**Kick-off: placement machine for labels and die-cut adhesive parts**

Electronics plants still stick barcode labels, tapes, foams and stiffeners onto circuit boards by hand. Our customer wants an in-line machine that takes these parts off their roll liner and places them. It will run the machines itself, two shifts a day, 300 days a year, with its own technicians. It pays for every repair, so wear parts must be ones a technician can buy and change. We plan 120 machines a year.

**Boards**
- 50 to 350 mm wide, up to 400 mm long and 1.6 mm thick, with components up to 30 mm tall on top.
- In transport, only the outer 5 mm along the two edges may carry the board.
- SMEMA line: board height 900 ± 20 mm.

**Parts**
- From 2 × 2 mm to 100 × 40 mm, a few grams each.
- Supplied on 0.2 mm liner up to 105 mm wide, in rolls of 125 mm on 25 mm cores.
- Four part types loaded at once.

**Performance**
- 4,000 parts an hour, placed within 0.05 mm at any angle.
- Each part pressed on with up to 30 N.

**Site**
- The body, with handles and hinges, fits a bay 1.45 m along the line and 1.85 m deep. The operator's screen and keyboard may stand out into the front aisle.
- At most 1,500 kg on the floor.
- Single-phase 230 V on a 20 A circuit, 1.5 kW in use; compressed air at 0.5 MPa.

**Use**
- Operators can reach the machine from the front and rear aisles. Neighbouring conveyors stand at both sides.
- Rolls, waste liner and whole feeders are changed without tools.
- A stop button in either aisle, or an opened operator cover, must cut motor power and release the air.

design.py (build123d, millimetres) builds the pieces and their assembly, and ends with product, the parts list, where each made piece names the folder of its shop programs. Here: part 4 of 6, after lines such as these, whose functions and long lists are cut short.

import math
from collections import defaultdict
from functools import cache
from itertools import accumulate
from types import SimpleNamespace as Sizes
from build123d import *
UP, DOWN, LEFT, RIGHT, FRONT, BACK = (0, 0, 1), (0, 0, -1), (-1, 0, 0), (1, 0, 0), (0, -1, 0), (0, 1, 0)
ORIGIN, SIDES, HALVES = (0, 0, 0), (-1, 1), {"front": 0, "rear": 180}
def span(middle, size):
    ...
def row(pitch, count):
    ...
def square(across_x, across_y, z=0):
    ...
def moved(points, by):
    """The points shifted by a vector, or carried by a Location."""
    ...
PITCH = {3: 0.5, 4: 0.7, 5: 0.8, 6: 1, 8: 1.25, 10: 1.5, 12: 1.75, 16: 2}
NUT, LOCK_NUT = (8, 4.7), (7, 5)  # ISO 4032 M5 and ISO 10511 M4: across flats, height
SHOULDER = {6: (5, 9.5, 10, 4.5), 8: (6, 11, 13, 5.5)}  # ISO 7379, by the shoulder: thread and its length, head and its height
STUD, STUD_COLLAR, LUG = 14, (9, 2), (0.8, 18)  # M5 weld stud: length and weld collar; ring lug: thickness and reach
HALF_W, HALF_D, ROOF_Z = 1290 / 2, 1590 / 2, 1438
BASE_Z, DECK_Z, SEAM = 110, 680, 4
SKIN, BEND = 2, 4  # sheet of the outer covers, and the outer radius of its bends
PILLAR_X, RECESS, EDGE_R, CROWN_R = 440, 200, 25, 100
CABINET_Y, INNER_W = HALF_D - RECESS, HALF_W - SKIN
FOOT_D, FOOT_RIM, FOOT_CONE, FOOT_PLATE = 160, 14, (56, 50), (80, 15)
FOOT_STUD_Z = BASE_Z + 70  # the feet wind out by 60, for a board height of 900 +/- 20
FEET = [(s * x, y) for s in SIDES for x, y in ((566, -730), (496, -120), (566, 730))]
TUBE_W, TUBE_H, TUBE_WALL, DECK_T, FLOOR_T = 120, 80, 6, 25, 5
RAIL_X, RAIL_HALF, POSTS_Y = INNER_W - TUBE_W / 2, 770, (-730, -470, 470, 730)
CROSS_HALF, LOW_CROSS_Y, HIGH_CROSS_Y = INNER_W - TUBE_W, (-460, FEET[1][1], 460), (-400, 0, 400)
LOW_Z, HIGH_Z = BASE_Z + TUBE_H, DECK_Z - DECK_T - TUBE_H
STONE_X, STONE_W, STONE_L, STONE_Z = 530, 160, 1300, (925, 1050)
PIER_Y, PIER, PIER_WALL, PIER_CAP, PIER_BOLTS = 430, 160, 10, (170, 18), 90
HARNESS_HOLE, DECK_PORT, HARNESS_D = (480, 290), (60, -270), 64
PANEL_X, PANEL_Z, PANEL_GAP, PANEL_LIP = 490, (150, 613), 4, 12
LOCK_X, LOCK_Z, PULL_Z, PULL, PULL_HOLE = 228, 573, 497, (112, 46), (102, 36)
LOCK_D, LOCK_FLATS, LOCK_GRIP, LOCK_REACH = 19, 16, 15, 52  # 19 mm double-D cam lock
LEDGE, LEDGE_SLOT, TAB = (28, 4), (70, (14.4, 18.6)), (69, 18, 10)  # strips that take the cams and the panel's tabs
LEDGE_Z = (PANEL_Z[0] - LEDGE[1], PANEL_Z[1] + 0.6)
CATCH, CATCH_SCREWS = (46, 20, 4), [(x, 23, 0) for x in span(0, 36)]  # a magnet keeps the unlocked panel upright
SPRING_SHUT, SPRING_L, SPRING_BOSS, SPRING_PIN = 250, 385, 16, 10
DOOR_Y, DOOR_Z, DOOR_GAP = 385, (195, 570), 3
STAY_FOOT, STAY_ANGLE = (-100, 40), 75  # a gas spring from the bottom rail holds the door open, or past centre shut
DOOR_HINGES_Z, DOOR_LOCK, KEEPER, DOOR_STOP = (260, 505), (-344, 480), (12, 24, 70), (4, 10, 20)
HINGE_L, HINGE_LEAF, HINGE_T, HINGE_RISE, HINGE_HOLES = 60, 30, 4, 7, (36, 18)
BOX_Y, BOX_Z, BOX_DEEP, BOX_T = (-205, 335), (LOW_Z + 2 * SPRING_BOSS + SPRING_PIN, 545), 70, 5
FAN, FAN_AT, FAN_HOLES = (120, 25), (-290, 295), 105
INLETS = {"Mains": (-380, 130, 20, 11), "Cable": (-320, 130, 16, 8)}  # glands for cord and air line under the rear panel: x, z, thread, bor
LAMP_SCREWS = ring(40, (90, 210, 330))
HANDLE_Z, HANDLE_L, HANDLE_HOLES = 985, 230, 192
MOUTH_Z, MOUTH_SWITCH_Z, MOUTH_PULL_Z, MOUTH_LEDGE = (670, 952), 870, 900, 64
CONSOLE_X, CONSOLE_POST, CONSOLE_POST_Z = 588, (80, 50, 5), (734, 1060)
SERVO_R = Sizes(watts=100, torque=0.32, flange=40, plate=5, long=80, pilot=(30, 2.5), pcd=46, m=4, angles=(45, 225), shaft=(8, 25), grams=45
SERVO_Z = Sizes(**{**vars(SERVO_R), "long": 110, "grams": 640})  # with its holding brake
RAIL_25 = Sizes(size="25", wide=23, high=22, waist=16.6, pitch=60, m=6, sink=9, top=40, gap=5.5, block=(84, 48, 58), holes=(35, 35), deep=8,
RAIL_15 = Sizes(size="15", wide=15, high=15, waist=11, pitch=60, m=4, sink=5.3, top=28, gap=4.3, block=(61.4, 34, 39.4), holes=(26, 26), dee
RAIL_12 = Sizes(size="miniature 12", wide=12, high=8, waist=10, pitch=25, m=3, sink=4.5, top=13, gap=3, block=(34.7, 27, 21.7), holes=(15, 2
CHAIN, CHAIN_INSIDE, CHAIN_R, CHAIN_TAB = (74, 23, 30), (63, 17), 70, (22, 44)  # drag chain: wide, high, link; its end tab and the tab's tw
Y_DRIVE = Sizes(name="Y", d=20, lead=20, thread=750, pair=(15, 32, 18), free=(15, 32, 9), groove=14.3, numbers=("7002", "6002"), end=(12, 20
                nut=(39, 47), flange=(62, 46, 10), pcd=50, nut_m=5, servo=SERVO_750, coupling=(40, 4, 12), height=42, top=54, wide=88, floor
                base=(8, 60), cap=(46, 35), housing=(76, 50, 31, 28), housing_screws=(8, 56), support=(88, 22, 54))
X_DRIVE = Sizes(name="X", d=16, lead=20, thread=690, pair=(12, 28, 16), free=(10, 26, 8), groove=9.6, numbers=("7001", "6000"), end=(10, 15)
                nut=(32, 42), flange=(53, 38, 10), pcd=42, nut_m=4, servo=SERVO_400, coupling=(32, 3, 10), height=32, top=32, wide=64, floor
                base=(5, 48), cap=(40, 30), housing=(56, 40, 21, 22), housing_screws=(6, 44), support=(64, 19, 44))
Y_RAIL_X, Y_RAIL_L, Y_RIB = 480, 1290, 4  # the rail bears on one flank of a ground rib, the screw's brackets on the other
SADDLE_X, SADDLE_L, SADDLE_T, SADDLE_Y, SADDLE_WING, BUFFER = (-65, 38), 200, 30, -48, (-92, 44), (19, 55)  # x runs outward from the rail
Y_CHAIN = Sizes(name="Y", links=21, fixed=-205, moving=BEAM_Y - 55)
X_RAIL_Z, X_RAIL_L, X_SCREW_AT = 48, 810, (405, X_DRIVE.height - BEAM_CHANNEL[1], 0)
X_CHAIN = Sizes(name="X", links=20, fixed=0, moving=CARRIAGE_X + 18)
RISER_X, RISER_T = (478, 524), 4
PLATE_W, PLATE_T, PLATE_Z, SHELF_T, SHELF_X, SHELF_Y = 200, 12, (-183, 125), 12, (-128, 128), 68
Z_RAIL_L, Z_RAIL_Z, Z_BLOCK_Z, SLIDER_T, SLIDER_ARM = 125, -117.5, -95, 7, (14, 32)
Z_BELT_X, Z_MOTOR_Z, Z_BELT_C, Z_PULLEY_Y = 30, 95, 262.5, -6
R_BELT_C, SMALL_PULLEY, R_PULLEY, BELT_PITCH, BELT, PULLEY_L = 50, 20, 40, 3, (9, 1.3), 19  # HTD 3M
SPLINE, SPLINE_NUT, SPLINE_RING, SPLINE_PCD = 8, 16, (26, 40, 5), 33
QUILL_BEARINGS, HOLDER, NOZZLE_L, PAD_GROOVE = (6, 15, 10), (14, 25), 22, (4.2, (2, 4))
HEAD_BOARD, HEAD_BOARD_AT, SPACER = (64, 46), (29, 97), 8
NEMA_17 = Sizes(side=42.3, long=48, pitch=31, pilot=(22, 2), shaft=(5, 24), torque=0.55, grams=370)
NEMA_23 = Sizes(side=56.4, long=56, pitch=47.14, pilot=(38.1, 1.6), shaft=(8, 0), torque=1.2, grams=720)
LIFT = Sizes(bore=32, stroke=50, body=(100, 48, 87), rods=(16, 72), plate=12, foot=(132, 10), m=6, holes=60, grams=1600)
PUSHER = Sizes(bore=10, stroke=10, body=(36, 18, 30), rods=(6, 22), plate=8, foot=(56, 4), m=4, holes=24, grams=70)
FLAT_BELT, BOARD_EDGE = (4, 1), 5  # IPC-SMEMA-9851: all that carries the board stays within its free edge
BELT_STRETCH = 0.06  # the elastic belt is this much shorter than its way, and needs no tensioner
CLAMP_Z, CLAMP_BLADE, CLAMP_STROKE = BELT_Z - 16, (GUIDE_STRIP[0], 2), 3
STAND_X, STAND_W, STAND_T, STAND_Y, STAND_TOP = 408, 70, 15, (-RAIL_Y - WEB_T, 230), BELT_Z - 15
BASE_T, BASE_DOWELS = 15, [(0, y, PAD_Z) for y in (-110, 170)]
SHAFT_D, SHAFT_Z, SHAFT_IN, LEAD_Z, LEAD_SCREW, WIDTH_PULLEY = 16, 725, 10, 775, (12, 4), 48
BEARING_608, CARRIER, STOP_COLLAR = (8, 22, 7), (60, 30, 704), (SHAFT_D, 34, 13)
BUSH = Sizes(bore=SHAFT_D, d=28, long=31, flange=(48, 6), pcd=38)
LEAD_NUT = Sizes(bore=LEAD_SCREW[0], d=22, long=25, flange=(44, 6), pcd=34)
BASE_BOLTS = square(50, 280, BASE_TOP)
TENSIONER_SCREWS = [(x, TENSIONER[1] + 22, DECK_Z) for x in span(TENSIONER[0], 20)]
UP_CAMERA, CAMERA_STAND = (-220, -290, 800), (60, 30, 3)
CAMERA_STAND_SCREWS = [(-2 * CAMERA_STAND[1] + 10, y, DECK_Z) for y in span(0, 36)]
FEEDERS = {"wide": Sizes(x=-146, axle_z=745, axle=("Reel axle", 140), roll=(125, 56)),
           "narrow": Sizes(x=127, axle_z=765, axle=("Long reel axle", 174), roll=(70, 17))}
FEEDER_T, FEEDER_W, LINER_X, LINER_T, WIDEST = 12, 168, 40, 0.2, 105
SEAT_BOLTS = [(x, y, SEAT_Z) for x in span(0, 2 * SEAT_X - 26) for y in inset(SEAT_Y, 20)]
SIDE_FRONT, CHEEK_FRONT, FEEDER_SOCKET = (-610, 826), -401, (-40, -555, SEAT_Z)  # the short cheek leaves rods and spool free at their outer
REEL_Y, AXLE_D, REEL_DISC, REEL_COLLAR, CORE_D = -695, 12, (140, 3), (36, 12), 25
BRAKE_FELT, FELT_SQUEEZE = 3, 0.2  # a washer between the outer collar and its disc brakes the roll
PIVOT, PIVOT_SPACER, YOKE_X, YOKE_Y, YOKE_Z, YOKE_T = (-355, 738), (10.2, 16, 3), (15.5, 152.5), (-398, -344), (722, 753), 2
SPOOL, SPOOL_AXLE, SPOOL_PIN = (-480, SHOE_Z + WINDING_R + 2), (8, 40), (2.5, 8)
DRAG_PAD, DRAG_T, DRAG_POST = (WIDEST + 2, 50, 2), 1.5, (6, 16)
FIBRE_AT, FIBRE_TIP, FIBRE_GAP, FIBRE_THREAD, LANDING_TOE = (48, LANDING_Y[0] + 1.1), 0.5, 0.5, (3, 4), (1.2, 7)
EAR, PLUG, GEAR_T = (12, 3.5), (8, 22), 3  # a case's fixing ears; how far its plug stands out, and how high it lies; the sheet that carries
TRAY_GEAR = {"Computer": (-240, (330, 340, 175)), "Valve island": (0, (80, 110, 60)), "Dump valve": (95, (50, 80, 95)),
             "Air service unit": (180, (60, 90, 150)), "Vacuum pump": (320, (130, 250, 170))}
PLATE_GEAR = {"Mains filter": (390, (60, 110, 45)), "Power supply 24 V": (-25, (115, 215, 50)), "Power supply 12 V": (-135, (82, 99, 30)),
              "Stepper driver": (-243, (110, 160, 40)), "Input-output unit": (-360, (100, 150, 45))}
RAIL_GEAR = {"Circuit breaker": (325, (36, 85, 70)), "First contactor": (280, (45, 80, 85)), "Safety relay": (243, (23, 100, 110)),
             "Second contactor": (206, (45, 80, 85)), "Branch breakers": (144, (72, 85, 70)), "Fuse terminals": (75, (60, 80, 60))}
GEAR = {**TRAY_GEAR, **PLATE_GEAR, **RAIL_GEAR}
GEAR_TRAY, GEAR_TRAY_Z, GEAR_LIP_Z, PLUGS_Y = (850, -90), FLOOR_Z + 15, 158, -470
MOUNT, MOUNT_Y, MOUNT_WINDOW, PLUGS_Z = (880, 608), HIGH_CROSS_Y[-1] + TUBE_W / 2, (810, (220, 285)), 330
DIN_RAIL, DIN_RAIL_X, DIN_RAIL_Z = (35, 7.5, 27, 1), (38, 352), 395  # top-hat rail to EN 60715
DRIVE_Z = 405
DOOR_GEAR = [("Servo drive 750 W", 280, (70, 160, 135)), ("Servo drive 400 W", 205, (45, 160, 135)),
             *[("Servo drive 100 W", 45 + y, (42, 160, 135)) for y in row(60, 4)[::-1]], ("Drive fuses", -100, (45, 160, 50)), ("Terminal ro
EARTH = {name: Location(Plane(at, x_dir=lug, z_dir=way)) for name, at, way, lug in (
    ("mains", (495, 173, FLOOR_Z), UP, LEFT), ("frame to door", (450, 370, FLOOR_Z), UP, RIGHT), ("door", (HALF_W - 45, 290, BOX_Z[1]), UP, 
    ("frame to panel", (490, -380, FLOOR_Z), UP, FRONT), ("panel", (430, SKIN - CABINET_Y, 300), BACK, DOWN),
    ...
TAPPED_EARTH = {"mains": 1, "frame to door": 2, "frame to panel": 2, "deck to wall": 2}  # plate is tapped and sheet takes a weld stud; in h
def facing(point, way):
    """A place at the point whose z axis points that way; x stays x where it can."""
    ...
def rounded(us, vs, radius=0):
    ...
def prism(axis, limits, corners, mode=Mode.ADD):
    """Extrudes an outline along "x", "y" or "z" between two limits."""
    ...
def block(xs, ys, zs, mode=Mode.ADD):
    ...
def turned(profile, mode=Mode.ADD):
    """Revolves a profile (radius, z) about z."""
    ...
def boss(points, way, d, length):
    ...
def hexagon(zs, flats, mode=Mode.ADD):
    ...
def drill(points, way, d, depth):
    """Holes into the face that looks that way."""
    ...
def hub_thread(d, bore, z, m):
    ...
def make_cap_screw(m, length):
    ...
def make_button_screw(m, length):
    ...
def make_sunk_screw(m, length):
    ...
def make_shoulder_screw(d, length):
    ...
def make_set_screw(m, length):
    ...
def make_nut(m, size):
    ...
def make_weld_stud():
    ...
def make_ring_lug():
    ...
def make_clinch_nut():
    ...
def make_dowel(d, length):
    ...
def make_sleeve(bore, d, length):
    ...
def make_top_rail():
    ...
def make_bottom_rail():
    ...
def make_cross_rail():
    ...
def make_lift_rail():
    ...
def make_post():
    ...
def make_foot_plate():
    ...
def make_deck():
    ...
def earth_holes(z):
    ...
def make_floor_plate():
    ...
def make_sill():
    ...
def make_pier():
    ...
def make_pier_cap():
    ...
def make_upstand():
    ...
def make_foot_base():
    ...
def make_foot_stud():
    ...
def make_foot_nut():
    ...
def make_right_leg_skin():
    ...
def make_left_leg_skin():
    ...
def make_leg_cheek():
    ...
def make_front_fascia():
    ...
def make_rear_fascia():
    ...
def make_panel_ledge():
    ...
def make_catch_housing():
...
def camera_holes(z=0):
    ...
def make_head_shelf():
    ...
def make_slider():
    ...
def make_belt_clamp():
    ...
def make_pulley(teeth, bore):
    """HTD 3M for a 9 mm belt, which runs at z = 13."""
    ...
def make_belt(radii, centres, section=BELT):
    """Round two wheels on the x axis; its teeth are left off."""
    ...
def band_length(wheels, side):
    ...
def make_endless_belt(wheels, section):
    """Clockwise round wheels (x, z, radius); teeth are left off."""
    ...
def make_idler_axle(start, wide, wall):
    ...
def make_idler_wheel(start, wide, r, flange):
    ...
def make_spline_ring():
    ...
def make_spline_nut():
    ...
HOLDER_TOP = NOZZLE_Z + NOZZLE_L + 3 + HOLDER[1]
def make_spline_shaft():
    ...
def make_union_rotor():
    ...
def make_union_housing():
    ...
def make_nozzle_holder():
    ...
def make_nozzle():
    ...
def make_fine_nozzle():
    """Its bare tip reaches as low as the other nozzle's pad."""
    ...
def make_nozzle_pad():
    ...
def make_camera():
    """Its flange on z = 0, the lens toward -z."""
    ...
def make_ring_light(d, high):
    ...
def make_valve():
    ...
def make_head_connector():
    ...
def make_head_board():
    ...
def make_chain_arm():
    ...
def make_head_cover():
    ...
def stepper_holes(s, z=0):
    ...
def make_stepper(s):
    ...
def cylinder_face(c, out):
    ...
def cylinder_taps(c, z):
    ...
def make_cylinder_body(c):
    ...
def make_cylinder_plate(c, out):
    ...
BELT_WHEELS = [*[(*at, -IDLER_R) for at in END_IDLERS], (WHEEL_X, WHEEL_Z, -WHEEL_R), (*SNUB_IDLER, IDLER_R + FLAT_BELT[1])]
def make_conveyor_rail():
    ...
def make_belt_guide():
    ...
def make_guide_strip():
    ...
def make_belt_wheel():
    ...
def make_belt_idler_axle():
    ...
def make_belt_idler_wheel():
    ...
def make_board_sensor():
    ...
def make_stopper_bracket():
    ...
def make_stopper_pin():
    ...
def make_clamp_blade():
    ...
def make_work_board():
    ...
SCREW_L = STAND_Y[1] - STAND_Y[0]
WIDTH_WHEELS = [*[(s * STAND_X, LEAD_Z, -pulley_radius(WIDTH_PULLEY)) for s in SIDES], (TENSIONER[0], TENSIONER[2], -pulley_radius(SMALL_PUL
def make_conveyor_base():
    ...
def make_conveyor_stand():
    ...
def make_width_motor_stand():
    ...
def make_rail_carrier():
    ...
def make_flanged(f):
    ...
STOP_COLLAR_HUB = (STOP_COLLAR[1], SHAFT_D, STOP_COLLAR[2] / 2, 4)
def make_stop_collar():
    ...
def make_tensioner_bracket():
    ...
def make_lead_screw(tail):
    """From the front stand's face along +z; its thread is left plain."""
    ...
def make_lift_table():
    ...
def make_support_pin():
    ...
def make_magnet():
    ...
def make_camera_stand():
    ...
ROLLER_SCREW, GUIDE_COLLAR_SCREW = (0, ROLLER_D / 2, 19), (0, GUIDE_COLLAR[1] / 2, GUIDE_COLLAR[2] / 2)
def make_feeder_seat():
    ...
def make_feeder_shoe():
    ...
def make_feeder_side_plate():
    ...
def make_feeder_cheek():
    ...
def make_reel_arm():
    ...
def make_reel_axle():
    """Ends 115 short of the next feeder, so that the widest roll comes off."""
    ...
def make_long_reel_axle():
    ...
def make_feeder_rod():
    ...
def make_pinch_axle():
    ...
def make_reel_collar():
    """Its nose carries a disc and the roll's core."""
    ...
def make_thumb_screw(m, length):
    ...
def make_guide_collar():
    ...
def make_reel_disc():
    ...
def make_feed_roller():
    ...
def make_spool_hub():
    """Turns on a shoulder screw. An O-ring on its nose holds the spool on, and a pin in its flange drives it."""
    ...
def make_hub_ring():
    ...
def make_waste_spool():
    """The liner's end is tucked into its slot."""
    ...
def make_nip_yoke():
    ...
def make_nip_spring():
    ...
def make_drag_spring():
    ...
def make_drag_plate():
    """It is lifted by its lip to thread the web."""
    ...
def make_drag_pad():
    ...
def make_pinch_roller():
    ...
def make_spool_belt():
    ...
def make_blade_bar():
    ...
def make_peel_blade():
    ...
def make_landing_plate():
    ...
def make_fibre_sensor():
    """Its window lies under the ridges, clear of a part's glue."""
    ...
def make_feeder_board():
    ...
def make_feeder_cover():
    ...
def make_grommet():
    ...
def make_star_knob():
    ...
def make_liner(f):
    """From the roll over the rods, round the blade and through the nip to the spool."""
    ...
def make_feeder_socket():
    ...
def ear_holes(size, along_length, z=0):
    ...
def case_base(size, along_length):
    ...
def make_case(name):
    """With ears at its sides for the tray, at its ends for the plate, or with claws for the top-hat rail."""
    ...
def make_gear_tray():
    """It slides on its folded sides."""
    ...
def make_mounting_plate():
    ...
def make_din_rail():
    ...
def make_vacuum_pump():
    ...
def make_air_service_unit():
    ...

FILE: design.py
def make_door_case(size):
    """Hangs upright, with its plugs on the upper end."""
    wide, long, high = size
    with BuildPart() as case:
        case_base(size, True)
        prism("z", (0, high), rounded(span(0, wide), span(0, long), 3))
        block(span(0, wide - 14), (-long / 2 - PLUG[0], 0), (12, high - 8))
        for z in row(9, 4):  # ribs of the heat sink
            block((wide / 2 - 4, wide / 2), span(0, long), span(25 + z, 4), Mode.SUBTRACT)
    return case.part


def make_cabinet_fan():
    side, deep = FAN
    with BuildPart() as fan:
        prism("z", (0, deep), rounded(span(0, side), span(0, side), 6))
        drill([ORIGIN], DOWN, side - 4, deep - 2)
        with Locations(*[Rot(0, 0, a) * Pos(36, 0, 12) * Rot(35, 0, 0) for a in range(0, 360, 72)]):
            Box(36, 26, 1.2)
        for d in range(side - 4, 50, -12):  # finger guard
            drill([(0, 0, deep)], UP, d, 2)
            boss([(0, 0, deep)], DOWN, d - 9, 2)
        for a in (0, 90):
            with Locations(Pos(0, 0, deep - 1) * Rot(0, 0, a)):
                Box(side, 4, 2)
        boss([(0, 0, 2)], UP, 44, deep - 2)
        drill(square(FAN_HOLES, FAN_HOLES), DOWN, 4, 10)
    return fan.part


def make_gland(m, bore):
    with BuildPart() as gland:
        turned([(0, -8), (m / 2, -8), (m / 2, 0), (m / 2 + 1, 0), (m / 2 + 1, m + 6, 4), (0, m + 6)])
        hexagon((0, 5), m + 4)
        Hole(bore / 2 + 0.1)
    return gland.part


def make_gland_nut(m):
    with BuildPart() as nut:
        hexagon((-SKIN - 5, -SKIN), m + 6)
        Hole(m / 2)
    return nut.part


def make_deck_bush():
    r, wall = HARNESS_D / 2 - 0.1, DECK_T
    with BuildPart() as bush:
        turned([(r - 1.2, -wall - 4), (r - 0.4, -wall - 4), (r + 0.6, -wall - 0.1), (r, -wall - 0.1), (r, 0), (r + 3, 0), (r + 3, 2, 0.8), (r - 1.2, 2, 1)])
        block(span(0, 4), (0, HARNESS_D), (-wall - 4, 2), Mode.SUBTRACT)
    return bush.part


def gear_place(name):
    """Plugs face the front panel on the tray, and downward on the plate."""
    (x, (_, long, _)), face = GEAR[name], MOUNT_Y + GEAR_T
    if name in TRAY_GEAR:
        return Pos(x, PLUGS_Y + PLUG[0] + long / 2, GEAR_TRAY_Z)
    return facing((x, face + DIN_RAIL[1], DIN_RAIL_Z) if name in RAIL_GEAR else (x, face, PLUGS_Z + PLUG[0] + long / 2), BACK) * Rot(0, 0, 180)


def gear_holes(gear, z=0):
    return [p for name, (_, size) in gear.items() for p in moved(ear_holes(size, gear is PLATE_GEAR, z), gear_place(name))]


def door_place(y):
    return facing((-SKIN - BOX_T, y, DRIVE_Z), LEFT)


def both_halves(points):
    return [p for angle in HALVES.values() for p in moved(points, Rot(0, 0, angle))]


BOX_HOLES = [p for _, y, size in DOOR_GEAR for p in moved(ear_holes(size, True), door_place(y))]
DECK_PORTS = both_halves([(*HARNESS_HOLE, DECK_Z), (*DECK_PORT, DECK_Z)])
DECK_HOLES = [(HARNESS_D, DECK_PORTS),
              (18, both_halves([p for f in FEEDERS.values() for p in moved([FEEDER_SOCKET], (f.x, 0, 0))])),
              (8, both_halves(SEAT_BOLTS) + [p for s in SIDES for p in moved(BASE_BOLTS, (s * STAND_X, 0, 0))]),
              (5, both_halves(moved(CAMERA_STAND_SCREWS, (*UP_CAMERA[:2], 0))) + TENSIONER_SCREWS + earth_holes(DECK_Z))]


# ---------------------------------------------------------------- parts list
PIECES, MAKERS = {}, {}
S235, DC01, AL, AL_SHEET, INOX, POM = "mild steel S235", "steel DC01", "aluminium 6061-T6", "aluminium 5052-H32", "stainless steel 304", "acetal (POM)"
WHITE, BLACK, DARK, BRIGHT = "#eceff2 paint", "#101114 paint", "#17181b aluminium", "aluminium"


def made(name, make, material, finish, **more):
    PIECES[name], MAKERS[name] = {"folder": make.__name__.removeprefix("make_"), "material": material, "finish": finish, **more}, make


def bought(name, make, sold_as, material=None, finish=None, grams=None, **more):
    entry = {"bought": sold_as, "material": material, "finish": finish, "grams": grams, **more}
    PIECES[name], MAKERS[name] = {key: value for key, value in entry.items() if value is not None}, make


def threads(points, way, d, length, male=False, pitch=None):
    """Threads that run from these points into the face that looks that way."""
    return [{"male": male, "d": d, "pitch": pitch or PITCH[d], "from": list(p), "to": list(Vector(p) - Vector(way) * length)} for p in points]


bought("Clinch nut", make_clinch_nut, "CLINCH M5")
bought("Nut M5", lambda: make_nut(5, NUT), "ISO4032 M5")
bought("Nut M4", lambda: make_nut(4, LOCK_NUT), "ISO10511 M4")
bought("Weld stud", make_weld_stud, "short-cycle weld stud M5 x 14, with its weld collar", S235, "bright steel", 2.5, threads=threads([(0, 0, STUD)], UP, 5, STUD - STUD_COLLAR[1], True))
bought("Earth lug", make_ring_lug, "serrated ring terminal M5, crimped on a 6 mm2 earth wire", "copper", "nickel", 1.5)

for name, make in (("Top rail", make_top_rail), ("Bottom rail", make_bottom_rail), ("Cross rail", make_cross_rail), ("Lift rail", make_lift_rail),
                   ("Post", make_post), ("Floor plate", make_floor_plate), ("Panel ledge", make_panel_ledge), ("Door keeper", make_door_keeper),
                   ("Door stop", make_door_stop), ("Door jamb", make_door_jamb), ("Electrical box", make_electrical_box)):
    made(name, make, S235, WHITE)
for name, make in (("Foot plate", make_foot_plate), ("Deck", make_deck), ("Pier", make_pier), ("Pier cap", make_pier_cap), ("Upstand", make_upstand)):
    made(name, make, S235, BLACK)
for name, make in (("Right leg skin", make_right_leg_skin), ("Left leg skin", make_left_leg_skin), ("Leg cheek", make_leg_cheek),
                   ("Front fascia", make_front_fascia), ("Rear fascia", make_rear_fascia), ("Lower panel", make_lower_panel),
                   ("Side sheet", make_side_sheet), ("Side door", make_side_door), ("Sill", make_sill), ("Mouth floor", make_mouth_floor)):
    made(name, make, DC01, WHITE)
FOOT = "machine levelling foot M16, base 160, 1500 kg"

bought("Foot base", make_foot_base, FOOT, "PA6-GF30", "black plastic", 520)
bought("Foot stud", make_foot_stud, FOOT, "steel", "chrome", 360, threads=threads([(0, 0, FOOT_STUD_Z)], UP, 16, 108, True))
bought("Foot nut", make_foot_nut, "ISO4035 M16")
bought("Flush pull", make_flush_pull, "snap-in flush pull 112 x 46", "ABS", "#d5d9dd plastic", 22)
CATCH_NAME = "magnetic catch 46 x 20, 60 N"
bought("Catch housing", make_catch_housing, CATCH_NAME, "ABS", "white plastic", 5)
bought("Catch magnet", make_catch_magnet, CATCH_NAME, "ferrite magnet between mild steel poles", "zinc steel", 34)
LOCK = "cam lock 19 x 15, cam 52, keyed alike"
bought("Lock barrel", make_lock_barrel, LOCK, "zinc", "chrome", 17, threads=threads([ORIGIN], UP, LOCK_D, 14, True, 1))
bought("Lock nut", make_lock_nut, LOCK, "steel", "zinc steel", 3, threads=threads([(0, 0, -SKIN)], UP, LOCK_D, 3, False, 1))
bought("Lock cam", make_lock_cam, LOCK, "zinc", "blackened steel", 28)
HINGE = "surface hinge 60 x 60, 600 N"
bought("Hinge fixed leaf", make_hinge_fixed_leaf, HINGE, "zinc", "black paint", 85)
bought("Hinge moving leaf", make_hinge_moving_leaf, HINGE, "zinc", "black paint", 65)

for name, make in (("Console pillar", make_console_pillar), ("Lamp pillar", make_lamp_pillar), ("Isolator pillar", make_isolator_pillar),
                   ("Button pillar", make_button_pillar), ("Button plate", make_button_plate), ("Side wall", make_side_wall),
                   ("Side hatch", make_side_hatch), ("Mouse tray", make_mouse_tray), ("Keyboard shelf", make_keyboard_shelf)):
    made(name, make, DC01, WHITE)
for name, make in (("Portal", make_portal), ("Roof", make_roof), ("Hood", make_hood), ("Hood cheek", make_hood_cheek), ("Window strip", make_window_strip), ("Mouth cover", make_mouth_cover)):
    made(name, make, DC01, BLACK)
made("Corner cap", make_corner_cap, "ABS", WHITE)
made("Window", make_window, "PC", "#1b1c1a plastic")
made("Hood boss", make_hood_boss, S235, BLACK)
made("Spring boss", make_spring_boss, S235, BLACK)
made("Mouth ledge", make_mouth_ledge, S235, BLACK)
made("Mouth keeper", make_mouth_keeper, S235, "zinc steel")
made("Hood stop", make_hood_stop, POM, "black plastic")
for name, make in (("Console post", make_console_post), ("Console arm", make_console_arm), ("Console flange", make_console_flange), ("Console doubler", make_console_doubler)):
    made(name, make, S235, WHITE)
bought("Window trim", make_window_trim, "self-adhesive chrome trim strip 7 x 1.5, cut to length", "PVC", "chrome", 26)
bought("Hood handle", make_hood_handle, "bow handle 230 with M5 ends", "zinc", "chrome", 190, threads=threads([(x, 0, 0) for x in span(0, HANDLE_HOLES)], BACK, 5, 7))
for name, d, length in (("Spring pin", 8, SPRING_PIN), ("Spool axle", *SPOOL_AXLE), ("Drag post", *DRAG_POST)):
    bought(name, lambda d=d, length=length: make_shoulder_screw(d, length), f"shoulder screw {d} x {length}, M{SHOULDER[d][0]}, ISO 7379, 12.9", "steel", "blackened steel",
           round(0.0062 * d ** 2 * (length + 20)), threads=threads([ORIGIN], UP, *SHOULDER[d][:2], True))
GAS_SPRING = "gas spring with eyes 8/18, stroke 150, length 385, 160 N, damped to 0.1 m/s"
bought("Gas spring tube", make_gas_spring_tube, GAS_SPRING, "mild steel S235", "black paint", 140)
bought("Gas spring rod", make_gas_spring_rod, GAS_SPRING, "steel C35", "chrome", 95)
bought("Hood switch", make_hood_switch, "non-contact safety switch 24 V, two channels", "PBT-GF30", "red plastic", 30)
bought("Hood magnet", make_hood_key, "coded magnet for a non-contact safety interlock, range 8 mm", "PBT-GF30", "red plastic", 18)
PANEL_MALE, PANEL_FEMALE = threads([ORIGIN], UP, 22, 13, True, 1.5), threads([(0, 0, -SKIN)], UP, 22, 13, False, 1.5)
BUTTON, STOP = "lit push button with wide metal bezel, 22 mm, 24 V", "emergency stop button 22 mm with guard, twist release, 2 NC"
bought("Button bezel", make_button_bezel, BUTTON, "zinc", "chrome", 30, threads=PANEL_MALE)
for colour, finish in (("Blue", "#1447b8 plastic"), ("White", "#b9bcc0 plastic"), ("Green", "#0f8a45 plastic")):
    bought(f"{colour} button", make_button_cap, BUTTON, "PC", finish, 3)
bought("Contact block", make_contact_block, "contact block with ring nut for 22 mm buttons, 24 V", "PA6", "grey plastic", 35, threads=PANEL_FEMALE)
bought("Emergency stop guard", make_stop_guard, STOP, "PA6", "#f0c419 plastic", 28, threads=PANEL_MALE)
bought("Emergency stop button", make_stop_mushroom, STOP, "PA6", "#c3141b plastic", 14)
ISOLATOR_NAME = "mains isolator switch 230 V 32 A, 2-pole, plate 64 x 64, 22 mm fixing"
bought("Isolator plate", make_isolator_plate, ISOLATOR_NAME, "PA6", "#8c1a12 plastic", 35, threads=PANEL_MALE)
bought("Isolator knob", make_isolator_knob, ISOLATOR_NAME, "PA6", "#dc1218 plastic", 25)
bought("Isolator contacts", make_isolator_contacts, ISOLATOR_NAME, "PA6", "grey plastic", 130, threads=PANEL_FEMALE)
LAMP = "three-colour LED tower lamp with buzzer, 24 V 3 W"
bought("Lamp base", make_lamp_base, LAMP, "ABS", "white plastic", 60, threads=threads(LAMP_SCREWS, DOWN, 4, 10))
bought("Lamp stem", make_lamp_stem, LAMP, AL, "chrome", 190)
bought("Lamp lens", make_lamp_lens, LAMP, "PC", "#f2f4f6 plastic", 60)
SWIVEL_NAME = "monitor swivel with torque hinge 2 N m, VESA 75"
bought("Swivel base", make_swivel_base, SWIVEL_NAME, AL, "black paint", 280, threads=threads(moved(SWIVEL_SCREWS, (-CONSOLE_POST[2], -CONSOLE_POST[1] / 2, 0)), RIGHT, 5, 12))
bought("Swivel arm", make_swivel_arm, SWIVEL_NAME, AL, "black paint", 220)
MONITOR_NAME = "LCD monitor 18 inch, 12 V 18 W, VESA 75"
bought("Monitor", make_monitor, MONITOR_NAME, "ABS", "#22242a plastic", 2400, threads=threads(VESA_HOLES, BACK, 4, 9))
bought("Monitor screen", make_monitor_screen, MONITOR_NAME, "glass", "#0c1020 plastic", 500)
bought("Keyboard", make_keyboard, "compact USB keyboard 5 V", "ABS", "#74787d plastic", 380)
bought("Keyboard keys", make_keyboard_keys, "compact USB keyboard 5 V", "ABS", "white plastic", 120)
bought("Mouse", make_mouse, "USB mouse 5 V", "ABS", "black plastic", 85)
bought("Mouse pad", make_mouse_pad, "mouse pad 230 x 215", "rubber", "black rubber", 90)


def list_rail(axis, r, length):
    name = f"linear guide, profile rail {r.size} with preloaded blocks, {length} long, {r.kn} kN"
    bought(f"{axis} rail", lambda: make_rail(r, length), name, "bearing steel", "ground steel", round(r.grams[0] * length))
    bought(f"{axis} rail block", lambda: make_rail_block(r), name, "bearing steel", "ground steel", r.grams[1], threads=threads(square(*r.holes, r.top), UP, r.m, r.deep))


def list_servo(axis, s, extra=""):
    name = f"AC servo motor 220 V {s.watts} W, {s.torque} N m, 3000 rpm, 17-bit absolute encoder{extra}"
    shaft = round(0.006 * s.shaft[0] ** 2 * (s.shaft[1] + 20))
    bought(f"{axis} servo motor", lambda: make_servo(s), name, "aluminium", "black paint", s.grams - shaft)
    bought(f"{axis} servo rotor", lambda: make_servo_rotor(s), name, "steel", "bright steel", shaft)


def list_bearing(name, sizes, sold_as):
    grams = round(0.0042 * (sizes[1] ** 2 - sizes[0] ** 2) * sizes[2])
    bought(f"{name} inner ring", lambda: make_inner_ring(sizes), sold_as, "bearing steel", "ground steel", round(0.35 * grams))
    bought(f"{name} outer ring", lambda: make_outer_ring(sizes), sold_as, "bearing steel", "ground steel", round(0.65 * grams))


def list_screw_drive(s):
    a, name = s.name, f"ground ball screw with preloaded nut {s.d} x {s.lead}, C5, thread {s.thread} long, {s.kn} kN"
    bought(f"{a} ball screw", lambda: make_ball_screw(s), name, "bearing steel", "bright steel", round(0.0059 * s.d ** 2 * s.thread),
           threads=threads([(0, 0, -s.pair[2])], UP, s.pair[0], 13, True, 1))
    bought(f"{a} ball nut", lambda: make_ball_nut(s), name, "bearing steel", "grey steel", round(0.25 * s.nut[0] ** 2))
    list_bearing(f"{a} fixed bearing", s.pair, f"angular contact ball bearing pair {s.numbers[0]} DF, sealed")
    list_bearing(f"{a} floating bearing", s.free, f"sealed deep groove ball bearing {s.numbers[1]}-2RS")
    bought(f"{a} lock nut", lambda: make_lock_ring(s), f"precision bearing lock nut M{s.pair[0]} x 1", "steel", "blackened steel", s.pair[0],
           threads=threads([ORIGIN], UP, s.pair[0], 12, False, 1))
    bought(f"{a} circlip", lambda: make_circlip(s), f"circlip DIN 471 for a shaft of {s.free[0]}", "spring steel", "blackened steel", 0.6, flexible=True)
    bought(f"{a} coupling", lambda: make_coupling(s), f"disc coupling {s.coupling[0]} with clamping hubs, bores {s.end[0]} and {s.servo.shaft[0]}", AL, BRIGHT, 3 * s.coupling[0],
           threads=[t for bore, zs in coupling_hubs(s) for t in hub_thread(s.coupling[0], bore, sum(zs) / 2, s.coupling[1])])
    list_servo(a, s.servo)


def list_pulley(name, teeth, bore):
    bought(name, lambda: make_pulley(teeth, bore), f"toothed pulley HTD 3M, {teeth} teeth, for a 9 mm belt, bore {bore}, one set screw", AL, BRIGHT, round(teeth ** 2 / 45 + 3),
           threads=threads([(0, bore / 2 + 4, 3.5)], BACK, 3, 4))


def list_belt(name, teeth, centres):
    step = (teeth[1] - teeth[0]) * BELT_PITCH / math.pi
    length = BELT_PITCH * round((2 * centres + step ** 2 / (4 * centres)) / BELT_PITCH + sum(teeth) / 2)
    bought(name, lambda: make_belt([pulley_radius(t) for t in teeth], centres), f"toothed belt HTD 3M, 9 wide, {length} long", "rubber", "black rubber", round(length / 45))


def list_idler(name, wall):
    sold_as, r = f"idler pulley with ball bearings for HTD 3M, {SMALL_PULLEY} teeth, on an M5 x {wall + 6} stud", pulley_radius(SMALL_PULLEY)
    bought(f"{name} axle", lambda: make_idler_axle(2, 11, wall), sold_as, "steel", "zinc steel", 8, threads=threads([(0, 0, -2)], UP, 5, wall + 4, True))
    bought(f"{name} wheel", lambda: make_idler_wheel(2, 11, r, 2.2), sold_as, AL, BRIGHT, 7)


list_rail("Y", RAIL_25, Y_RAIL_L)
list_rail("X", RAIL_15, X_RAIL_L)
list_rail("Z", RAIL_12, Z_RAIL_L)
list_screw_drive(Y_DRIVE)
list_screw_drive(X_DRIVE)
list_servo("Z", SERVO_Z, ", holding brake 0.32 N m")
list_servo("R", SERVO_R)
list_bearing("Quill bearing", QUILL_BEARINGS, "miniature ball bearing pair 696 DB, shielded")
list_pulley("Motor pulley", SMALL_PULLEY, SERVO_R.shaft[0])
list_pulley("Spline pulley", R_PULLEY, SPLINE_NUT)
list_belt("Z belt", (SMALL_PULLEY, SMALL_PULLEY), Z_BELT_C)
list_belt("R belt", (SMALL_PULLEY, R_PULLEY), R_BELT_C)
list_idler("Z idler", PLATE_T)
for name, make in (("Y motor bracket", make_y_motor_bracket), ("X motor bracket", make_x_motor_bracket), ("Y retainer", make_y_retainer), ("X retainer", make_x_retainer),
                   ("Y end support", make_y_end_support), ("X end support", make_x_end_support), ("Y nut housing", make_y_nut_housing), ("X nut housing", make_x_nut_housing),
                   ("Saddle", make_saddle), ("X beam", make_x_beam), ("Carriage plate", make_carriage_plate), ("Head shelf", make_head_shelf),
                   ("Slider", make_slider), ("Belt clamp", make_belt_clamp), ("Tray post", make_tray_post)):
    made(name, make, AL, DARK)
made("Nozzle", make_nozzle, AL, DARK, threads=threads([(0, 0, NOZZLE_L + 6)], UP, 5, 4.5, True))
made("Fine nozzle", make_fine_nozzle, "stainless steel 303", "bright steel", threads=threads([(0, 0, NOZZLE_L + 6)], UP, 5, 4.5, True))
for name, make in (("Y chain tray", make_y_chain_tray), ("X chain tray", make_x_chain_tray)):
    made(name, make, DC01, BLACK)
for name, make in (("Chain riser", make_chain_riser), ("Chain arm", make_chain_arm), ("Y stop", make_y_stop)):
    made(name, make, S235, BLACK)
made("Head cover", make_head_cover, AL_SHEET, DARK)
made("Head board", make_head_board, "FR4", "green plastic")
bought("Granite beam", make_granite_beam, "precision granite beam 1300 x 160 x 125, grade 00, with a ground reference rib and bonded steel inserts", "granite", "#2c2d30 plastic", 75000,
       threads=[t for m, way, points in STONE_INSERTS for t in threads(points, way, m, 3 * m)])
bought("Bumper", make_bumper, "urethane bumper 25 x 25 with an M6 stud, 30 J", "TPU", "#d9a21b plastic", 22, threads=threads([ORIGIN], UP, 6, 10, True))
bought("Arm buffer", make_arm_buffer, "hexagon stand-off 19 x 55, M6 male and female", "steel", "zinc steel", 135,
       threads=threads([ORIGIN], UP, 6, 12, True) + threads([(0, 0, BUFFER[1])], UP, 6, 12))
for name in ("Home switch", "Limit switch"):
    bought(name, make_home_switch, "flat inductive proximity switch 24 V, range 4 mm on all metals", "PBT-GF30", "#1f4fa8 plastic", 12)
for c in (Y_CHAIN, X_CHAIN):
    for part in ("fixed", "moving"):
        bought(f"{c.name} drag chain {part} end", make_chain_end, f"drag chain {CHAIN_INSIDE[1]} x {CHAIN_INSIDE[0]}, R{CHAIN_R}, {c.links} links with dividers and end brackets",
               "PA6-GF30", "black plastic", 22)
for d, length in ((8, 24), (6, 24), (4, 16), SPOOL_PIN):
    bought(f"Dowel {d}x{length}", lambda d=d, length=length: make_dowel(d, length), f"ISO2338 {d}x{length}")
bought("Spacer", lambda: make_sleeve(3.2, 6, SPACER), "round spacer 6 x 8 for M3", "PA6", "white plastic", 0.2)
SPLINE_NAME = "rotary ball spline 8 with hollow shaft and flanged support bearing"
bought("Spline support", make_spline_ring, SPLINE_NAME, "bearing steel", "ground steel", 85)
bought("Spline nut", make_spline_nut, SPLINE_NAME, "bearing steel", "ground steel", 50)
bought("Spline shaft", make_spline_shaft, SPLINE_NAME, "bearing steel", "ground steel", 52,
       threads=threads([(0, 0, HOLDER_TOP)], UP, 6, 8, True) + threads([(0, 0, ARM_Z[1] + 2)], UP, 6, 10, True))
UNION = "sealed rotary union for vacuum, M6 to 4 mm tube"
bought("Rotary union rotor", make_union_rotor, UNION, "stainless steel 303", "bright steel", 6, threads=threads([(0, 0, ARM_Z[1] + 3)], UP, 6, 11))
bought("Rotary union housing", make_union_housing, UNION, AL, "nickel", 10)
bought("Nozzle holder", make_nozzle_holder, "sprung nozzle holder with filter, 3 mm stroke, M6 to M5", AL, DARK, 24,
       threads=threads([ORIGIN], UP, 6, 9) + threads([(0, 0, -HOLDER[1])], DOWN, 5, 7))
bought("Suction pad", make_nozzle_pad, "antistatic suction pad 9, with a lip for a grooved stem", "silicone", "black rubber", 0.3)
bought("Camera", make_camera, "CCD camera 2 megapixels, 12 V 3 W, with flanged C-mount lens", AL, "black paint", 160)
bought("Head ring light", lambda: make_ring_light(54, 18), "LED ring light 54, 24 V 3 W", AL, "black paint", 55, threads=threads(camera_holes(), UP, 3, 7))
bought("Vacuum valve", make_valve, "3/2 solenoid vacuum valve 24 V 1 W with vent filter and vacuum sensor", "PBT-GF30", "#c9cdd2 plastic", 45)
bought("Head connector", make_head_connector, "modular connector with keyed servo, signal and air inserts, 230 V 6 A", "PA6-GF30", "grey plastic", 60)


def list_cylinder(name, c, stroke, out):
    sold_as = f"guided air cylinder with foot flange, stroke adjuster and end sensors, bore {c.bore}, stroke {stroke}"
    bought(f"{name} cylinder", lambda: make_cylinder_body(c), sold_as, AL, BRIGHT, round(0.6 * c.grams))
    face = cylinder_face(c, out)
    bought(f"{name} cylinder plate", lambda: make_cylinder_plate(c, out), sold_as, "steel", "nickel", round(0.4 * c.grams),
           threads=threads(cylinder_taps(c, face) + [(0, 0, face)], UP, c.m, c.plate - 1))


STEPPER = "closed-loop stepper motor NEMA 17, 24 V 2 A, 0.55 N m, with encoder"
bought("Stepper motor", lambda: make_stepper(NEMA_17), STEPPER, "steel", "black paint", NEMA_17.grams, threads=threads(stepper_holes(NEMA_17), UP, 3, 4.5))
bought("Stepper rotor", lambda: make_servo_rotor(NEMA_17), STEPPER, "steel", "bright steel", 6)
WIDTH_UNIT, LEAD_UNIT = "lead screw stepper motor NEMA 23, 24 V 2.8 A, 1.2 N m, with Tr12 x 4 screw and nut", "lead screw Tr12 x 4 with turned ends and flanged nut"
bought("Width motor", lambda: make_stepper(NEMA_23), WIDTH_UNIT, "steel", "black paint", NEMA_23.grams)
for name, sold_as, tail in (("Width motor", WIDTH_UNIT, STAND_T + 19.9), ("Lead", LEAD_UNIT, BEARING_608[2] + 2)):
    bought(f"{name} screw", lambda tail=tail: make_lead_screw(tail), sold_as, "steel", "bright steel", 340)
    bought(f"{name} nut", lambda: make_flanged(LEAD_NUT), sold_as, "phosphor bronze", "bronze", 120)
list_cylinder("Lift", LIFT, LIFT.stroke, 0)
list_cylinder("Stopper", PUSHER, PUSHER.stroke, PUSHER.stroke)
list_cylinder("Clamp", PUSHER, CLAMP_STROKE, CLAMP_STROKE)
list_bearing("Small bearing", BEARING_608, "sealed deep groove ball bearing 608-2RS")
list_pulley("Width pulley", WIDTH_PULLEY, BEARING_608[0])
bought("Width belt", lambda: make_endless_belt(WIDTH_WHEELS, BELT), f"toothed belt HTD 3M, 9 wide, {round(band_length(WIDTH_WHEELS, 0.38))} long", "rubber", "black rubber", 40)
list_idler("Width idler", RISER_T)
END_ROLLER = "flanged belt roller 10 x 5 on an M3 stud"
bought("Belt idler axle", make_belt_idler_axle, END_ROLLER, "stainless steel 303", "bright steel", 1.2, threads=threads([ORIGIN], UP, 3, 8, True))
bought("Belt idler wheel", make_belt_idler_wheel, END_ROLLER, POM, "white plastic", 0.4)
bought("Conveyor belt", lambda: make_endless_belt(BELT_WHEELS, FLAT_BELT), f"antistatic elastic flat belt 4 x 1, endless, {round(band_length(BELT_WHEELS, 0) * (1 - BELT_STRETCH) / 10) * 10} long",
       "rubber", "#1d4a36 plastic", 12)
bought("Guide shaft", lambda: make_dowel(SHAFT_D, SCREW_L + 2 * SHAFT_IN - 0.4), "hardened and ground linear shaft 16 h6, cut to length", "hardened shaft steel", "ground steel", 680)
bought("Linear bush", lambda: make_flanged(BUSH), "flanged linear ball bush for a shaft of 16, 774 N", "bearing steel", "ground steel", 120)
bought("Board sensor", make_board_sensor, "diffuse photoelectric board sensor 24 V", "PBT-GF30", "#1f4fa8 plastic", 10)
bought("Magnet", make_magnet, "MAGNET 12x5")
bought("Stop collar", make_stop_collar, "slit clamp collar 16 x 34 x 13 for an M4 screw", "steel", "zinc steel", 65, threads=hub_thread(*STOP_COLLAR_HUB))
bought("Upward ring light", lambda: make_ring_light(90, 50), "LED ring light 90, 24 V 8 W", AL, "black paint", 190, threads=threads(camera_holes(), UP, 3, 7))
bought("Work board", make_work_board, "circuit board panel 400 x 350 x 1.6", "FR4", "green plastic", 410, prop=True)
for name, make in (("Conveyor rail", make_conveyor_rail), ("Belt wheel", make_belt_wheel), ("Conveyor base", make_conveyor_base), ("Conveyor stand", make_conveyor_stand),
                   ("Width motor stand", make_width_motor_stand), ("Rail carrier", make_rail_carrier), ("Support pin", make_support_pin)):
    made(name, make, AL, DARK)
made("Stopper bracket", make_stopper_bracket, S235, BLACK)
made("Tensioner bracket", make_tensioner_bracket, S235, BLACK)
made("Camera stand", make_camera_stand, DC01, BLACK)
made("Belt guide", make_belt_guide, POM, "black plastic")
made("Stopper pin", make_stopper_pin, "stainless steel 303", "bright steel", threads=threads([(0, 0, -1.5)], UP, 4, 4.5, True))
made("Guide strip", make_guide_strip, INOX, "stainless steel")
made("Clamp blade", make_clamp_blade, INOX, "stainless steel")
made("Lift table", make_lift_table, S235, "zinc steel")

for name, make in (("Feeder seat", make_feeder_seat), ("Feeder side plate", make_feeder_side_plate), ("Reel arm", make_reel_arm), ("Reel collar", make_reel_collar)):
    made(name, make, AL, BRIGHT)
for name, make in (("Feeder shoe", make_feeder_shoe), ("Feeder cheek", make_feeder_cheek), ("Blade bar", make_blade_bar)):
    made(name, make, AL, DARK)
for name, make in (("Reel axle", make_reel_axle), ("Long reel axle", make_long_reel_axle), ("Feeder rod", make_feeder_rod), ("Pinch axle", make_pinch_axle), ("Feed roller", make_feed_roller)):
    made(name, make, "stainless steel 303", "bright steel")
made("Landing plate", make_landing_plate, AL, "dark grey plastic")
made("Peel blade", make_peel_blade, "stainless steel 420", "ground steel")
made("Waste spool", make_waste_spool, POM, "white plastic")
made("Spool hub", make_spool_hub, POM, "black plastic")
for name, make in (("Nip yoke", make_nip_yoke), ("Drag plate", make_drag_plate), ("Nip spring", make_nip_spring), ("Drag spring", make_drag_spring)):
    made(name, make, INOX, "stainless steel")
made("Reel disc", make_reel_disc, "acrylic", "clear")
made("Feeder cover", make_feeder_cover, AL_SHEET, BRIGHT)
made("Feeder board", make_feeder_board, "FR4", "green plastic")
bought("Grommet", make_grommet, "open rubber grommet, bore 6, for a hole of 12 in sheet 1.5 thick", "rubber", "black rubber", 0.6, flexible=True)
bought("Guide collar", make_guide_collar, "shaft collar 10 x 20 x 9 with one M4 hole", INOX, "stainless steel", 16, threads=threads([GUIDE_COLLAR_SCREW], BACK, 4, 5))
bought("Feeder socket", make_feeder_socket, "push-pull panel connector M16 with its keyed plug, 6 poles, 24 V 5 A", "brass C360", "nickel", 35, threads=threads([ORIGIN], UP, 16, FEEDER_T, True))
bought("Pinch roller", make_pinch_roller, "rubber pinch roller 22 x 110 on a self-lubricating core, bore 10", "rubber", "black rubber", 55)
bought("Spool belt", make_spool_belt, "round polyurethane belt 3, endless, 255 long", "TPU", "green plastic", 2.2)
bought("Hub ring", make_hub_ring, "ORING 18.5x2")
bought("Pivot spacer", lambda: make_sleeve(*PIVOT_SPACER), "round spacer 16 x 3 for M10", "PA6", "white plastic", 0.4)
bought("Drag pad", make_drag_pad, "self-adhesive felt 2 thick, cut to length", "felt", "grey plastic", 3)
bought("Brake washer", lambda: make_sleeve(CORE_D + 0.4, REEL_COLLAR[0], BRAKE_FELT), "self-adhesive felt washer 25 x 36 x 3", "felt", "grey plastic", 0.5)
for name, m, length, grams in (("Thumb screw", 5, 16, 9), ("Collar thumb screw", 4, 10, 8)):
    bought(name, lambda m=m, length=length: make_thumb_screw(m, length), f"knurled thumb screw M{m} x {length}", "stainless steel 303", "bright steel", grams,
           threads=threads([ORIGIN], UP, m, length, True))
# The fibre sensor's amplifier lies under the feeder's cover and is left off
bought("Fibre sensor", make_fibre_sensor, "reflective fibre sensor head M3, tip 0.5 across, with amplifier, 24 V", INOX, "nickel", 1.3,
       threads=threads([(0, 0, FIBRE_THREAD[1])], UP, *FIBRE_THREAD, True))
bought("Star knob", make_star_knob, "star knob 40 with an M8 x 22 stud", "PA6-GF30", "black plastic", 26, threads=threads([ORIGIN], UP, 8, 22, True))
for name, f in FEEDERS.items():
    bought(f"{name.title()} label roll", lambda f=f: make_sleeve(CORE_D + 0.4, *f.roll), f"roll of die-cut labels, {f.roll[1]} wide", "paper", "white plastic",
           round(0.0007 * (f.roll[0] ** 2 - CORE_D ** 2) * f.roll[1]), prop=True)
    bought(f"{name.title()} liner", lambda f=f: make_liner(f), f"release liner tape {f.roll[1]} wide", "paper", "white plastic", round(0.1 * f.roll[1], 1), prop=True, flexible=True)

GREY, STEEL_CASE = "#b4b8bc plastic", "zinc steel"
for name, sold_as, finish, grams in (
        ("Mains filter", "mains filter 250 V 20 A with earth stud", STEEL_CASE, 600), ("Circuit breaker", "circuit breaker, 2-pole, 230 V C20", GREY, 250),
        ("First contactor", "safety contactor 25 A, 4-pole, coil 24 V 5 W", GREY, 480), ("Second contactor", "safety contactor 25 A, 4-pole, coil 24 V 5 W", GREY, 480),
        ("Safety relay", "two-channel safety relay 24 V 3 W", "#f0c419 plastic", 200), ("Power supply 24 V", "switching power supply 230 V to 24 V, 20 A, 480 W", STEEL_CASE, 1300),
        ("Power supply 12 V", "switching power supply 230 V to 12 V, 4.2 A, 50 W", STEEL_CASE, 300), ("Stepper driver", "three-axis closed-loop stepper driver 24 V, 3 x 4 A", "black paint", 650),
        ("Input-output unit", "fieldbus unit 24 V with 32 inputs, 32 outputs, two light channels and SMEMA", GREY, 450),
        ("Computer", "industrial computer 230 V 250 W with motion card and four camera ports", "black paint", 9000), ("Valve island", "valve island with three 5/2 solenoid valves 24 V 1 W", GREY, 600),
        ("Branch breakers", "row of four circuit breakers 230 V: C13, C13, C6, C6", GREY, 480), ("Fuse terminals", "row of seven fuse terminals 24 V: 10 A, 6 A, five of 2 A", GREY, 150),
        ("Dump valve", "lockable shut-off valve with 3/2 soft-start and dump solenoid valve 24 V 2 W, normally exhausting", GREY, 500)):
    bought(name, lambda name=name: make_case(name), sold_as, "steel" if "plastic" not in finish else "PA6", finish, grams)
bought("Vacuum pump", make_vacuum_pump, "oil-free piston vacuum pump 230 V 200 W, 60 l/min, on rubber mounts, with thermal cut-out", AL, "grey paint", 6500)
bought("Air service unit", make_air_service_unit, "filter regulator with pressure switch 24 V, 0.4 to 0.6 MPa", AL, "grey paint", 450)
for (name, _, size), amps in zip((DOOR_GEAR[0], DOOR_GEAR[1], DOOR_GEAR[2]), (15, 9, 3.5)):
    bought(name, lambda size=size: make_door_case(size), f"AC {name.lower()}, 230 V, {amps} A peak, with brake output and fieldbus", "PC", "#26282c plastic", 20 * size[0])
bought("Terminal row", lambda: make_door_case(DOOR_GEAR[-1][2]), "row of covered terminals 230 V 32 A with earth stud", "PA6", GREY, 350)
bought("Drive fuses", lambda: make_door_case(DOOR_GEAR[-2][2]), "row of six fuse holders 230 V with gG fuses: 10 A, 6 A, four of 4 A", "PA6", GREY, 380)
bought("DIN rail", make_din_rail, "top-hat rail EN 60715 35 x 7.5, cut to length", "steel", "zinc steel", 110)
for name, make in (("Gear tray", make_gear_tray), ("Mounting plate", make_mounting_plate)):
    made(name, make, "galvanised steel DX51D", "zinc steel")
bought("Cabinet fan", make_cabinet_fan, "guarded axial fan 120 mm, 24 V 5 W", "PBT-GF30", "black plastic", 150, threads=threads(square(FAN_HOLES, FAN_HOLES), DOWN, 4, 10))
bought("Deck bush", make_deck_bush, f"split snap-in cable bush for a hole of {HARNESS_D}", "PA6", "black plastic", 9, flexible=True)
for name, (_, _, m, bore) in INLETS.items():
    sold_as = f"cable gland M{m} with lock nut, for {bore} mm"
    bought(f"{name} gland", lambda m=m, bore=bore: make_gland(m, bore), sold_as, "PA6", "black plastic", m / 2, threads=threads([ORIGIN], UP, m, 8, True, 1.5))
    bought(f"{name} gland nut", lambda m=m: make_gland_nut(m), sold_as, "PA6", "black plastic", m / 10, threads=threads([(0, 0, -SKIN)], UP, m, 5, False, 1.5))


# ---------------------------------------------------------------- assembly
PLACES, BODIES = defaultdict(list), defaultdict(list, frame=[])
ORDER, JOINS, JOINTS, LOOPS, COUPLES, DRIVES, TOOLS, CABLES, CHAIN_BANDS, SPRINGS, STOPS = ([] for _ in range(11))
SCREWS = {"Cap": (make_cap_screw, "ISO4762"), "Button": (make_button_screw, "ISO7380"), "Sunk": (make_sunk_screw, "ISO10642"), "Set": (make_set_screw, "ISO4026")}

class Bench:
    """Where parts are being fitted: an origin, the body that they become part of, and the list of steps."""

    def __init__(self, origin=Location(), body="frame", steps=ORDER):
        self.origin, self.body, self.steps = origin, body, steps

    def at(self, move):
        return Bench(self.origin * move, self.body, self.steps)

    def on(self, body):
        return Bench(self.origin, body, self.steps)

    def point(self, p):
        return [round(v, 4) for v in (self.origin * Pos(p)).position]

    def way(self, v):
        return [round(c, 6) for c in (self.origin * Pos(v)).position - self.origin.position]

    def copy(self, piece, place=Location()):
        PLACES[piece].append(self.origin * place)
        name = f"{piece}-{len(PLACES[piece])}"
        BODIES[self.body].append(name)
        return name

    def step(self, names, way, travel):
        self.steps.append({"put": list(names), "from": self.way(way), "travel": travel})
        return names

    def by_way_of(self, *moves):
        """Carries the last step's way out on by these moves."""
        last = self.steps[-1]
        last["path"] = [[c * last["travel"] for c in last["from"]], *map(self.way, moves)]
        del last["from"], last["travel"]

    def after_turning(self, at, axis, angle):
        self.steps[-1]["turn"] = {"at": self.point(at), "axis": self.way(axis), "angle": angle}

    def put(self, piece, place=Location(), way=UP, travel=100):
        return self.step([self.copy(piece, place)], way, travel)[0]

    def puts(self, piece, places, way=UP, travel=100):
        return self.step([self.copy(piece, place) for place in places], way, travel)

    def unit(self, parts, place=Location(), way=UP, travel=100):
        """The fixed and moving parts of one bought unit, as {piece: body}."""
        return self.step([self.on(body or self.body).copy(piece, place) for piece, body in parts.items()], way, travel)

    def lay(self, piece, place=Location(), how="wound"):
        name = self.copy(piece, place)
        self.steps.append({"put": [name], "in_place": how})
        return name

    def screws(self, m, length, points, way, kind="Cap"):
        """Socket screws; those that go into metal are set with medium thread lock."""
        piece, (make, standard) = f"{kind} screw M{m}x{length}", SCREWS[kind]
        bought(piece, lambda: make(m, length), f"{standard} M{m}x{length}")
        return self.puts(piece, [facing(p, way) for p in points], way, length + 2)

    def clinch(self, sheet, points, way):
        join("press", sheet, *self.puts("Clinch nut", [facing(p, way) for p in points], way, 5))

    def earth(self, sheet, *studs):
        """Studs that are masked for coating; lug and nut go on later, with their strap."""
        for stud in [self.at(EARTH[name]) for name in studs]:
            join("weld", sheet, stud.put("Weld stud", travel=5))
            stud.put("Earth lug", Pos(0, 0, STUD_COLLAR[1]), travel=STUD)
            stud.put("Nut M5", Pos(0, 0, STUD_COLLAR[1] + LUG[0]), travel=STUD)

    def earth_screws(self, *points):
        for point in [self.at(EARTH[name]) for name in points]:
            point.put("Earth lug", travel=5)
            point.screws(5, 8, [(0, 0, LUG[0])], UP)

    def aside(self):
        return Bench(self.origin, self.body, [])

    def fit(self, name, group, way=UP, travel=100):
        self.steps.append({"group": name, "steps": group.steps})
        self.step(["@" + name], way, travel)

    def joint(self, name, kind, at, axis, limits=None, moves=None, **more):
        JOINTS.append({"name": name, "type": kind, "on": self.body, "moves": moves or name, "at": self.point(at), "axis": self.way(axis),
                       **({"range": list(limits)} if limits else {}), **more})

    def run(self, *corners):
        """A stretch of cable that is tied down along these corners."""
        return self.body, [Vector(self.point(c)) for c in corners]


def join(how, first, *others):
    JOINS.extend([other, first, how] for other in others)


def cable(d, *runs, finish="black rubber"):
    """Corners are rounded to over three diameters; from one stretch to the next the cable hangs free."""
    marks = []
    for body, corners in runs:
        ways = [(b - a).normalized() for a, b in zip(corners, corners[1:])]
        stretch = [(corners[0], ways[0])]
        for corner, before, after in zip(corners[1:], ways, ways[1:]):
            back = 3.3 * d * math.tan(math.radians(before.get_angle(after)) / 2)
            stretch += [(corner - before * back, before), (corner + after * back, after)]
        stretch.append((corners[-1], ways[-1]))
        marks += [[body, [round(v, 1) for v in p], [round(v, 3) for v in way]] for k, (p, way) in enumerate(stretch) if not k or (p - stretch[k - 1][0]).length > 0.5]
    CABLES.append({"d": d, "finish": finish, "through": marks})


def drive(joint, by, rated, peak, speed, **more):
    DRIVES.append({"joint": joint, "by": list(by), "rated": round(rated, 2), "peak": round(peak, 2), "speed": speed, **more})


@cache
def shape(piece):
    return MAKERS[piece]()


def copies(piece):
    return [place * shape(piece) for place in PLACES[piece]]


def weld_frame(shop):
    """MAG fillet welds on tube and plate, stress relief at 600 C, stitch welds on the skins; pier caps and seats are then milled in one setting, and masked for the powder coat."""
    low = [shop.put("Bottom rail", Rot(0, 0, a) * Pos(RAIL_X, 0, LOW_Z - TUBE_H / 2)) for a in HALVES.values()]
    low_cross = shop.puts("Cross rail", [Pos(0, y, LOW_Z - TUBE_H / 2) * Rot(0, 0, 180 * (y < 0)) for y in LOW_CROSS_Y])
    posts = [shop.puts("Post", [Rot(0, 0, a) * Pos(RAIL_X, y, LOW_Z) for y in POSTS_Y]) for a in HALVES.values()]
    floor = shop.put("Floor plate", Pos(0, 0, LOW_Z))
    high = [shop.put("Top rail", Rot(0, 0, a) * Pos(RAIL_X, 0, HIGH_Z + TUBE_H / 2)) for a in HALVES.values()]
    high_cross = [shop.put("Cross rail" if y else "Lift rail", Pos(0, y, HIGH_Z + TUBE_H / 2)) for y in HIGH_CROSS_Y]
    deck = shop.put("Deck", Pos(0, 0, DECK_Z))
    join("weld", floor, *low_cross)
    join("weld", deck, *high, *high_cross)
    for k in range(2):
        join("weld", low[k], *low_cross, *posts[k])
        join("weld", high[k], *high_cross, *posts[k])
    for (x, y), plate in zip(FEET, shop.puts("Foot plate", [Pos(x, y, BASE_Z) for x, y in FEET], DOWN, 20)):
        join("weld", plate, low_cross[1] if y == LOW_CROSS_Y[1] else low[x < 0])
    for x, y, _ in square(2 * STONE_X, 2 * PIER_Y):
        pier = shop.put("Pier", Pos(x, y, DECK_Z))
        join("weld", pier, deck, shop.put("Pier cap", Pos(x, y, STONE_Z[0])))
    for k, (half, angle) in enumerate(HALVES.items()):
        end = shop.at(Rot(0, 0, angle))
        join("weld", deck, end.put("Upstand", Pos(INNER_W, 0, DECK_Z)))
        end.earth_screws(*[name for name, count in TAPPED_EARTH.items() if k < count])
        fascia = end.put(f"{half.title()} fascia", way=FRONT, travel=220)
        join("weld", fascia, deck, *end.puts("Panel ledge", [Pos(0, -CABINET_Y, z) for z in LEDGE_Z], BACK, 3))
        join("weld", end.put("Sill", Pos(0, -CABINET_Y, BASE_Z), DOWN, 20), fascia, low_cross[-k])
        pan = end.put("Mouth floor", Pos(0, -HALF_D, MOUTH_Z[0]), travel=20)
        join("weld", pan, fascia)
        for hand, turn, rail in (("Right", 0, low[k]), ("Left", 180, low[1 - k])):
            cheek = end.put("Leg cheek", Pos(0, (SKIN - HALF_D - CABINET_Y) / 2, 0) * Rot(0, 0, turn), FRONT, 220)
            join("weld", cheek, fascia, pan)
            join("weld", end.put(f"{hand} leg skin", way=FRONT, travel=220), cheek, deck, rail)
    for k, (half, angle) in enumerate(HALVES.items()):
        side = shop.at(Rot(0, 0, angle) * Pos(HALF_W, 0, 0))
        join("weld", side.put("Door jamb", way=RIGHT, travel=40), low[k], high[k])
        join("weld", low[k], side.put("Spring boss", Pos(*STAY_FOOT, LOW_Z), travel=10))
        group = side.aside()
        sheet = group.put("Side sheet")
        latch = group.at(Pos(0, -DOOR_Y - DOOR_GAP, DOOR_LOCK[1]))
        join("weld", latch.put("Door keeper", way=LEFT, travel=20), sheet, latch.put("Door stop", way=LEFT, travel=20))
        side.fit(f"{half} side sheet", group, RIGHT, 30)
        join("weld", sheet, low[k], deck)
    for k, (x, y) in enumerate(FEET):
        foot = shop.aside().at(Pos(x, y, 0))
        foot.unit({"Foot base": None, "Foot stud": None})
        foot.put("Foot nut", Pos(0, 0, BASE_Z - FOOT_PLATE[1] - 8), UP, 60)
        shop.fit(f"foot {k + 1}", foot, DOWN, 50)
    join("snap", deck, *shop.puts("Deck bush", [Pos(p) for p in DECK_PORTS], UP, DECK_T + 10))
    join("press", deck, *shop.puts("Dowel 6x24", [Pos(p) for s in SIDES for p in moved(BASE_DOWELS, (s * STAND_X, 0, -12))], travel=15))


def fit_hinge(bench, body, fixed_screw=10):
    bench.unit({"Hinge fixed leaf": None, "Hinge moving leaf": body}, travel=20)
    for side, holder, length in ((1, bench, fixed_screw), (-1, bench.on(body), 10)):
        holder.screws(5, length, moved(hinge_holes(side), (0, 0, HINGE_T)), UP, "Button")


def fit_gas_spring(spring, name, lid, way):
    """The bench stands at the tube's eye, with x toward the rod's."""
    rod = f"{name} rod"
    spring.unit({"Gas spring tube": name, "Gas spring rod": rod}, way=way, travel=15)
    spring.joint(name, "hinge", ORIGIN, UP)
    spring.on(name).joint(rod, "slide", (SPRING_SHUT, 0, 0), RIGHT)
    LOOPS.append({"between": [rod, lid], "at": spring.point((SPRING_SHUT, 0, 0)), "axis": spring.way(UP)})


def pin_spring(spring, x, way):
    """The second pin goes in with the lid open and the spring right out."""
    spring.put("Spring pin", facing((x, 0, -way[2] * SPRING_PIN / 2), way), way, 30)


def fit_lower_panel(end, half):
    face = end.at(Pos(0, -CABINET_Y, 0))
    ledge = face.at(Pos(0, 0, LEDGE_Z[1]))
    magnet = ledge.unit({"Catch housing": None, "Catch magnet": None}, way=DOWN, travel=10)[1]
    ledge.screws(3, 8, moved(CATCH_SCREWS, (0, 0, -CATCH[2])), DOWN)
    group = face.aside()
    panel = group.put("Lower panel")
    group.at(Pos(0, CABINET_Y, 0)).earth(panel, "panel")
    for place in PANEL_LOCKS:
        group.at(place).put("Lock barrel", travel=20)
        group.at(place).put("Lock nut", way=DOWN, travel=15)
    face.fit(f"{half} panel", group, (0, -0.087, 0.996), TAB[2] + 1)
    face.by_way_of((0, -40, 0))
    face.after_turning((0, BEND, PANEL_Z[0]), RIGHT, 5)
    join("magnet", panel, magnet)
    for place in PANEL_LOCKS:  # each cam goes in through the hole for its pull once the panel is hung, and is then turned shut
        lock = face.at(place)
        lock.put("Lock cam", way=DOWN, travel=22)
        face.by_way_of((22, 0, 0), (0, 0, PULL_Z - LOCK_Z), (0, -RECESS / 2, 0))
        lock.after_turning(ORIGIN, UP, 90)
    join("snap", panel, *face.puts("Flush pull", [Pos(s * LOCK_X, 0, PULL_Z) for s in SIDES], FRONT, 25))
